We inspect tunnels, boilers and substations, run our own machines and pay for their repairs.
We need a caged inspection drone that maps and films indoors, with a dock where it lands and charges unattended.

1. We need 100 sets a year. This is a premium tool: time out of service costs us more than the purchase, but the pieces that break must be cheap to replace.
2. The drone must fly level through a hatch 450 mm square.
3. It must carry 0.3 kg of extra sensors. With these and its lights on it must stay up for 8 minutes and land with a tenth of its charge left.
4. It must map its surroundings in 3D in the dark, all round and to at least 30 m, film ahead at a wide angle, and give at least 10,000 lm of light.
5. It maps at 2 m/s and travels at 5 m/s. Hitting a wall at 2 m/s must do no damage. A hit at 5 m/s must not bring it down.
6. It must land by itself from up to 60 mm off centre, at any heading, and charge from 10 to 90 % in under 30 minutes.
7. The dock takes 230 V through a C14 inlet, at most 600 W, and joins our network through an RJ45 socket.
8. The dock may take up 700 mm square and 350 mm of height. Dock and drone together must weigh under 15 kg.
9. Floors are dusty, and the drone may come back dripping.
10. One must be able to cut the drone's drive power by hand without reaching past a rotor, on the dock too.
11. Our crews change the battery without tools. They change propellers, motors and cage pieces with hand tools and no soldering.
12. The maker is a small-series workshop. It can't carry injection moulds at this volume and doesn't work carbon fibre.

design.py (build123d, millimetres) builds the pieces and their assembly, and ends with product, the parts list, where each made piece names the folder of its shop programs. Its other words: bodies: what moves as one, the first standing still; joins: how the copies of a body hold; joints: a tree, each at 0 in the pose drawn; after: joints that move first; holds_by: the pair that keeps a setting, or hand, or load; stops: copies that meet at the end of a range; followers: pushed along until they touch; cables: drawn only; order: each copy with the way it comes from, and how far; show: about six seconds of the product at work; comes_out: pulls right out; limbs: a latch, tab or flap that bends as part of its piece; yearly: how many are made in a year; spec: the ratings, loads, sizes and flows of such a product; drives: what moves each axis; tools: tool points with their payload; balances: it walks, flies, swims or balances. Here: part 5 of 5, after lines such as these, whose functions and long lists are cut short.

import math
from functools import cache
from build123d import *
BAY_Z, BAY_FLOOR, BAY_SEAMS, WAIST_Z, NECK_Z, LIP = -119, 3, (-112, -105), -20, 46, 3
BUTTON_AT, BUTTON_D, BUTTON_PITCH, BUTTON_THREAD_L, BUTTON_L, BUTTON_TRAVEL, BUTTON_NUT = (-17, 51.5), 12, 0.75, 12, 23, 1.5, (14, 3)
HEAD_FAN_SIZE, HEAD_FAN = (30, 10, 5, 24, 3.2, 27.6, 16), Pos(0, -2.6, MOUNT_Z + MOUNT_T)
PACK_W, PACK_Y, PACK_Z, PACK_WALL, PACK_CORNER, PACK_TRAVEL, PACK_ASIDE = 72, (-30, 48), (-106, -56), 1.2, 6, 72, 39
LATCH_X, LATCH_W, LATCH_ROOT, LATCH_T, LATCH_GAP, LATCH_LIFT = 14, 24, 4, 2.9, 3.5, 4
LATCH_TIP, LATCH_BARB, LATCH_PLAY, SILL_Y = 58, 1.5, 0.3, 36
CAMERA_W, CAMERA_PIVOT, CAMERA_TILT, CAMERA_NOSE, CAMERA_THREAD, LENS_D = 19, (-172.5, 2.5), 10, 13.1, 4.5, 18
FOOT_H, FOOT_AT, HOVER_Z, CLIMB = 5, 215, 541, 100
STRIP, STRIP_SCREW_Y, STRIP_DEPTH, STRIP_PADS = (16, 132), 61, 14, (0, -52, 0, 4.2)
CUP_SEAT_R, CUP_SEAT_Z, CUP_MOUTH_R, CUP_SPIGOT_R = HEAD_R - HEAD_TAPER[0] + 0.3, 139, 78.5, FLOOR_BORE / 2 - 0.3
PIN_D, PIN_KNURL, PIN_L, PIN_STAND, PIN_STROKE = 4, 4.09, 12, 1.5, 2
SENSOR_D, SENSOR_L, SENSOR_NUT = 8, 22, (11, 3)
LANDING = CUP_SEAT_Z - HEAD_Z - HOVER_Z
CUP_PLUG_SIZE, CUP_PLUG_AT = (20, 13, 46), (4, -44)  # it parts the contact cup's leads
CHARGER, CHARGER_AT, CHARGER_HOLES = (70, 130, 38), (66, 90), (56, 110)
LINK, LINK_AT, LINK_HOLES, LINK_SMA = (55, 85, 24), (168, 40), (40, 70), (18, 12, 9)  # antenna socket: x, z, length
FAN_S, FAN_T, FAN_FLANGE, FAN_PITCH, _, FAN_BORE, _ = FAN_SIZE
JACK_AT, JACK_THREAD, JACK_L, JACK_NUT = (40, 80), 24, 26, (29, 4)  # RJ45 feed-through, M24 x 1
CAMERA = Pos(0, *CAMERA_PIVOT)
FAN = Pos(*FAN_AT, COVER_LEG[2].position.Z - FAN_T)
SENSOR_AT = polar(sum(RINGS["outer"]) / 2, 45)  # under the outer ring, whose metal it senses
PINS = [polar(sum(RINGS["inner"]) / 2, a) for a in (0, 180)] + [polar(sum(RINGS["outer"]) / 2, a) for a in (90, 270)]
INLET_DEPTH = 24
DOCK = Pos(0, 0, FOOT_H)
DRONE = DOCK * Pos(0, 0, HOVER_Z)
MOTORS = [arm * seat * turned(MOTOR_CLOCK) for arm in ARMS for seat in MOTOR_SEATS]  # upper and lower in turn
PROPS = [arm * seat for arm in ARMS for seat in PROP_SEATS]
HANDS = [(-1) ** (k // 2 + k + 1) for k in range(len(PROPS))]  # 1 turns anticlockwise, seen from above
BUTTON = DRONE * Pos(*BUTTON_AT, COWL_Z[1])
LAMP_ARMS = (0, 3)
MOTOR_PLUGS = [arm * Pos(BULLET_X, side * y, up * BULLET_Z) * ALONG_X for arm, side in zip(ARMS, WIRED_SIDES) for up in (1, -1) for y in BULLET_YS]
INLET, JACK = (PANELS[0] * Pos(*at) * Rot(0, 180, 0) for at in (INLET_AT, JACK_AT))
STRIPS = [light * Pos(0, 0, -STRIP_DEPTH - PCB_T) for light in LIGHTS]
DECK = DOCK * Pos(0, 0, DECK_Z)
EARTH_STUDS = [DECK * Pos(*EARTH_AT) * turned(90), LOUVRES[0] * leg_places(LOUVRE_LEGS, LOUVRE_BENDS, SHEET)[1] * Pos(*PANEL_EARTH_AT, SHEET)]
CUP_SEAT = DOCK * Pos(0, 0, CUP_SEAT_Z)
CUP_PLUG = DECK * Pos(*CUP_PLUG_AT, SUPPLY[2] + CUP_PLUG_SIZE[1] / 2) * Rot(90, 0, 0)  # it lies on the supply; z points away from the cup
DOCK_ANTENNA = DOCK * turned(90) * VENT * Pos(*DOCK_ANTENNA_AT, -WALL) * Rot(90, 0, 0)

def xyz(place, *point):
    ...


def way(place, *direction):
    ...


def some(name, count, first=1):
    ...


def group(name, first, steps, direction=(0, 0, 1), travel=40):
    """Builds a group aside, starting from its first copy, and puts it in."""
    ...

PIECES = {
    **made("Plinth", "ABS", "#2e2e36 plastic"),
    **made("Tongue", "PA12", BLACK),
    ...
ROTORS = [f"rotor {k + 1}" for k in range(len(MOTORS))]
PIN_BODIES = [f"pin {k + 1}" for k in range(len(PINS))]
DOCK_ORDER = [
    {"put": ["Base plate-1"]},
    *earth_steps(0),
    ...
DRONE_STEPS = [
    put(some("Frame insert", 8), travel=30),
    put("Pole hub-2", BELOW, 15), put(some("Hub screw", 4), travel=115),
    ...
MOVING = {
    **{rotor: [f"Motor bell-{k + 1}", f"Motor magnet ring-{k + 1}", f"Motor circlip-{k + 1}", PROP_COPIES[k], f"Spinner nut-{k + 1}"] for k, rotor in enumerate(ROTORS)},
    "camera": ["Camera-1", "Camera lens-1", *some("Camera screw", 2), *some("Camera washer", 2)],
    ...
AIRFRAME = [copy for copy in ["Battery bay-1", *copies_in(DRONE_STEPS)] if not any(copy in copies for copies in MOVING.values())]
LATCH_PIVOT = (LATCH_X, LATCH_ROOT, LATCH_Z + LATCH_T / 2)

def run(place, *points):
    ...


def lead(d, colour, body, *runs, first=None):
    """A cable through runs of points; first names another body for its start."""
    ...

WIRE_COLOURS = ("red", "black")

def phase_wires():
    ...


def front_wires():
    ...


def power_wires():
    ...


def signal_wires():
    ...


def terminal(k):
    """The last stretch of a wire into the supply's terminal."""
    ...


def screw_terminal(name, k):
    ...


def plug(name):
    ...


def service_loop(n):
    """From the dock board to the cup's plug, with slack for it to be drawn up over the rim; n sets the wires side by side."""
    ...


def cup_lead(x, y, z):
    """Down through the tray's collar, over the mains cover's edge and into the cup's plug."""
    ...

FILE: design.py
def dock_wires():
    lug, panel_lug = (run(stud, (30, 0, 8), (18, 0, 5.6)) for stud in EARTH_STUDS)
    for k, (colour, y) in enumerate((("brown", -7), ("blue", 7))):
        yield lead(3.2, colour, "dock", run(INLET, (0, y, -INLET_DEPTH - 8), (0, y, -46)), run(DOCK, (-55 + 8 * k, 202, 98), (-76 + 9 * k, 175, 58)), terminal(k))
    yield lead(2.6, "green", "dock", run(INLET, (0, 0, -INLET_DEPTH - 8), (0, 0, -46)), run(DOCK, (-28, 208, 95), (-16, 236, 62)), panel_lug)
    yield lead(2.6, "green", "dock", panel_lug[::-1], run(DOCK, (-20, 246, 34), (-32, 220, 18)), lug)
    yield lead(2.6, "green", "dock", lug[::-1], run(DOCK, (-50, 205, 26), (-60, 185, 40)), terminal(2))
    for k, colour in enumerate(WIRE_COLOURS):
        x = CHARGER_AT[0] - 5 + 10 * k
        yield lead(3.5, colour, "dock", terminal(8 - 3 * k)[::-1], run(DOCK, (8 - 14 * k, 168 + 8 * k, 40), (40, 188 + 9 * k, 28), (x - 1, 180 + 3 * k, 20), (x, 163, 19)))
        yield lead(1.8, colour, "dock", terminal(6 - 3 * k)[::-1], run(DOCK, (-18 - 26 * k, 146, 54), (-6 - 14 * k, 120, 66), (24 - 4 * k, 40, 60), (46 - 5 * k, 12, 36)), screw_terminal("supply", k))
        yield lead(3.5, colour, "dock", run(DOCK, (CHARGER_AT[0] + 4 - 8 * k, 17, 19), (CHARGER_AT[0] + 3.5 - 7 * k, 6, 20)), screw_terminal("charger", k))
        pole = [(2 - 4 * k, -2.2, CUP_PLUG_SIZE[2] + out) for out in (10, 0)]
        yield lead(3.5, colour, "dock", screw_terminal("pins", k)[::-1], run(DOCK, (56 + 4 * k, -166 - 3 * k, 28), *service_loop(4 * k)), run(CUP_PLUG, *pole))
        for at in PINS[2 * (1 - k):][:2]:
            yield lead(2.6, colour, "dock", cup_lead(*at, CUP_SEAT_Z - PIN_L - 4))
    yield lead(3, "black", "dock", plug("sensor"), run(DOCK, (36, -135, 50), (44, -158, 42), *service_loop(-4)), run(CUP_PLUG, *[(0, 2.5, CUP_PLUG_SIZE[2] + out) for out in (10, 0)]))
    yield lead(3, "black", "dock", cup_lead(*SENSOR_AT, CUP_SEAT_Z - SENSOR_L))
    yield lead(2, "black", "dock", plug("enable"), run(DOCK, (86, -12, 44), (79, 4, 27), (78, 17, 21)))
    yield lead(2.4, "black", "dock", plug("fan"), run(DOCK, (92, -20, 62), (70, 30, 68)), run(DOCK * FAN, (0, -FAN_S / 2, 2)))
    yield lead(3.5, "grey", "dock", plug("link"), run(DOCK, (50, -120, 58), (100, -172, 45), (158, -160, 34), (170, -100, 22), (LINK_AT[0], -30, 17), (LINK_AT[0], LINK_AT[1] - LINK[1] / 2, 17)))
    yield lead(5, "blue", "dock", run(DOCK, (LINK_AT[0], 73, 17), (LINK_AT[0], 105, 20), (162, 170, 45), (98, 196, 95)), run(JACK, (0, 0, -50), (0, 0, -JACK_L + 10)))
    socket = [(LINK_SMA[0], LINK[1] / 2 + LINK_SMA[2] + out, LINK_SMA[1]) for out in (0, 14)]
    yield lead(1.8, "black", "dock", run(DECK * Pos(*LINK_AT), *socket), run(DOCK, (205, 150, 40), (228, 150, 120), (225, 140, 190), (225.5, 136, 224), (231, 133, 235), (244, 131, 237.5)), run(DOCK_ANTENNA, (0, -2.5, 24), (0, -1.4, 16)))
    for k, strip in enumerate(STRIPS):  # front right, rear right, rear left, front left
        sx, sy = ((1, -1), (1, 1), (-1, 1), (-1, -1))[k]
        out = [(100 - 5 * k, -128, 52), (90 - 12 * k, -166 - 4 * k, 28), (sx * 60 + 55, -190 - 3 * k, 14), (sx * 85 + 55, -190 - 3 * k, 10), (sx * 155, -190 - 3 * k, 10), (sx * 165, -190 - 3 * k, 10)]
        side = [(sx * 206, -140, 9), (sx * 208, -80, 9), (sx * 208, 120, 9), (sx * 208, 170, 12)] if sy > 0 else []
        yield lead(2.4, "white", "dock", plug(f"light {k + 1}"), run(DOCK, *out, *side, (sx * 212, sy * 212, 45)), run(strip, (0, STRIP_PADS[1] - 25, -22), (0, STRIP_PADS[1] - 2, -10), (0, STRIP_PADS[1], 0)))


CABLES = [*phase_wires(), *front_wires(), *power_wires(), *signal_wires(), *dock_wires()]


def flight(height, heading, turns, seconds, **more):
    return {"move": {"flight.slide": height, "flight.turn": heading, "fan": 180 * turns, "head fan": 180 * turns, **{rotor: 360 * turns for rotor in ROTORS}}, "seconds": seconds, **more}


product = {
    "name": "Caged coaxial inspection drone with charging dock",
    "yearly": 100,
    "balances": True,
    "pieces": PIECES,
    "bodies": {"dock": [], "drone": AIRFRAME, **MOVING, "fan": ["Fan rotor-1"], **{pin: [f"Pin plunger-{k + 1}"] for k, pin in enumerate(PIN_BODIES)}},
    "joins": [
        *[[f"Window frame-{n}", other, "glue"] for n in range(1, 5) for other in ("Dock shell-1", f"Window seal-{n}")],
        *[[copy, "Dock shell-1", "glue"] for copy in some("Window boss", 8)],
        *[[copy, "Plinth-1", "glue"] for copy in (*some("Foot", 4), *some("Tongue", 8))],
        *[[shim, "Funnel-1", "glue"] for shim in some("Shim", 4)],
        ["Dock antenna-1", "Dock shell-1", "glue"],
        ["Drain pipe-1", "Drip tray-1", "glue"],
        ["Cup plug-1", "Power supply-1", "rests"],  # free, so that it can be drawn up
        *[[f"Light housing-{n}", other, "glue"] for n in range(1, 5) for other in ("Dock shell-1", f"Light lens-{n}")],
        *[[mat, "Rear louvre-1", "glue"] for mat in some("Rear filter mat", 2)],
        *[[f"Filter mat-{n}", f"Louvre-{n}", "glue"] for n in range(1, 4)],
        *[[nut, f"Louvre-{k // 2}" if k // 2 else "Rear louvre-1", "press"] for k, nut in enumerate(some("Louvre nut", 8))],
        *[[nut, "Mains cover-1", "press"] for nut in some("Cover nut", 4)],
        ["Inlet boot-1", "Mains inlet-1", "press"],  # held by its stretch, and drawn at its moulded size
        *[[copy, "Contact cup-1", "press"] for copy in some("Pin barrel", 4)],
        # The brass inserts are knurled and set with heat
        *[[insert, "Battery bay-1", "press"] for insert in some("Frame insert", 8)],
        *[[insert, "Lidar mount-1", "press"] for insert in some("Strut insert", 2)],
        *[[insert, "Front bar-1", "press"] for insert in some("Lamp insert", 4)],
        *[[copy, "Lower head-1", "glue"] for copy in ("Inner charging ring-1", "Outer charging ring-1", "Landing camera-1", *some("Charge plug", 2))],
        *[[copy, "Lidar mount-1", "glue"] for copy in some("Antenna", 2)],
        *[[f"Lamp plug-{j + 1}", f"Spar-{k + 1}", "glue"] for j, k in enumerate(LAMP_ARMS)],
        *[[copy, f"{('Arm', 'Pod cup')[k // 3 % 2]}-{k // 6 + 1}", "snap"] for k, copy in enumerate(some("Motor plug", len(MOTOR_PLUGS)))],
        ["Cable tie-1", "Spar-1", "tie"],
        ["Camera lens-1", "Camera-1", "glue"],  # as the camera is sold
        ["Computer heat sink-1", "Computer-1", "glue"],
        *[[f"Lamp LED-{n}", f"Lamp heat sink-{n}", "glue"] for n in (1, 2)],
        *[[f"Lamp glass-{n}", "Front bar-1", "glue"] for n in (1, 2)],
        *[[copy, "Battery case-1", "glue"] for copy in ("Battery lid-1", "Pack monitor-1", *some("Cell", 4))],
        *[[tabs, "Pack monitor-1", "solder"] for tabs in some("Cell", 4)],
    ],
    "joints": [
        {"name": "flight", "type": "turn-slide", "on": "dock", "moves": "drone", "at": xyz(DRONE), "axis": [0, 0, 1], "range": {"slide": [LANDING, CLIMB]}, "comes_out": True, "holds_by": "load"},
        *[{"name": rotor, "type": "hinge", "on": "drone", "moves": rotor, "at": xyz(MOTORS[k]), "axis": way(PROPS[k], 0, 0, HANDS[k])} for k, rotor in enumerate(ROTORS)],
        # Set by hand: slacken both screws, tilt, tighten
        {"name": "camera tilt", "type": "hinge", "on": "drone", "moves": "camera", "at": xyz(DRONE * CAMERA), "axis": [1, 0, 0], "range": [-CAMERA_TILT, CAMERA_TILT], "holds_by": ["Camera washer-1", "Front bar-1"]},
        # Clear of the bay, the pack is moved to the right and drawn out between two ribs; only its straight run stands here
        {"name": "battery", "type": "slide", "on": "drone", "moves": "battery", "at": xyz(DRONE, 0, 0, sum(PACK_Z) / 2), "axis": [0, 1, 0], "range": [0, PACK_TRAVEL], "comes_out": True, "after": {"latch": LATCH_LIFT}},
        {"name": "power button", "type": "slide", "on": "drone", "moves": "button", "at": xyz(BUTTON), "axis": [0, 0, -1], "range": [0, BUTTON_TRAVEL], "holds_by": ["Button cap-1", "Button body-1"]},
        {"name": "head fan", "type": "hinge", "on": "drone", "moves": "head fan", "at": xyz(DRONE * HEAD_FAN), "axis": [0, 0, -1]},
        {"name": "fan", "type": "hinge", "on": "dock", "moves": "fan", "at": xyz(DOCK * FAN), "axis": [0, 0, -1]},
        *[{"name": pin, "type": "slide", "on": "dock", "moves": pin, "at": xyz(CUP_SEAT, *at), "axis": [0, 0, 1], "range": [-PIN_STROKE, 0]} for pin, at in zip(PIN_BODIES, PINS)],
    ],
    "limbs": [{"name": "latch", "of": "Battery case-1", "box": [[LATCH_X - LATCH_W, LATCH_ROOT + 1, BAY_Z], [LATCH_X + LATCH_W, LATCH_TIP + 1, PACK_Z[0] - 0.5]], "at": xyz(DRONE, *LATCH_PIVOT), "axis": [1, 0, 0], "range": [0, LATCH_LIFT]}],
    "stops": [
        {"joint": "flight.slide", "at": LANDING, "between": ["Lower head-1", "Contact cup-1"]},
        {"joint": "battery", "at": 0, "between": ["Battery case-1", "Battery bay-1"]},
        {"joint": "battery", "at": PACK_TRAVEL, "between": ["Battery case-1", "Rib-2"]},  # no made stop: the rear rib is in the way
        *[{"joint": "camera tilt", "at": side * CAMERA_TILT, "between": ["Camera-1", "Front bar-1"]} for side in (1, -1)],
    ],
    "followers": [{"joint": pin, "between": [f"Pin plunger-{k + 1}", f"{'Inner' if k < 2 else 'Outer'} charging ring-1"], "toward": 1} for k, pin in enumerate(PIN_BODIES)],
    "drives": [
        *[{"joint": rotor, "by": [f"Motor stator-{k + 1}", f"Motor magnet ring-{k + 1}"], "rated": 0.04, "peak": 0.11, "speed": 28000 * 6} for k, rotor in enumerate(ROTORS)],  # 10 A and 27 A; each speed controller shares its input among its four
        {"joint": "fan", "by": ["Fan frame-1", "Fan rotor-1"], "rated": 0.003, "peak": 0.006, "speed": 3000 * 6},
        {"joint": "head fan", "by": ["Head fan frame-1", "Head fan rotor-1"], "rated": 0.0003, "peak": 0.0006, "speed": 8500 * 6},
    ],
    # The payload is what the take-off mass leaves for optional sensors, whose brackets aren't drawn
    "tools": [{"on": "Battery bay-1", "at": xyz(DRONE, 0, 0, BAY_Z), "payload_kg": 0.3}],
    "cables": CABLES,
    "order": [*DOCK_ORDER, *group("drone", "Battery bay-1", DRONE_STEPS, travel=50)],
    "show": [
        {"light": True, "seconds": 0.3},
        flight(CLIMB, 70, 6, 1.4),
        flight(0, -30, 12, 1.4),
        flight(LANDING, 0, 18, 1.8),
        {"light": True, "seconds": 0.6},
        flight(0, 0, 24, 1.5),
    ],
    "spec": {"grams": 1700 + 100 + 9500, "volts": 230, "watts": 600},
}
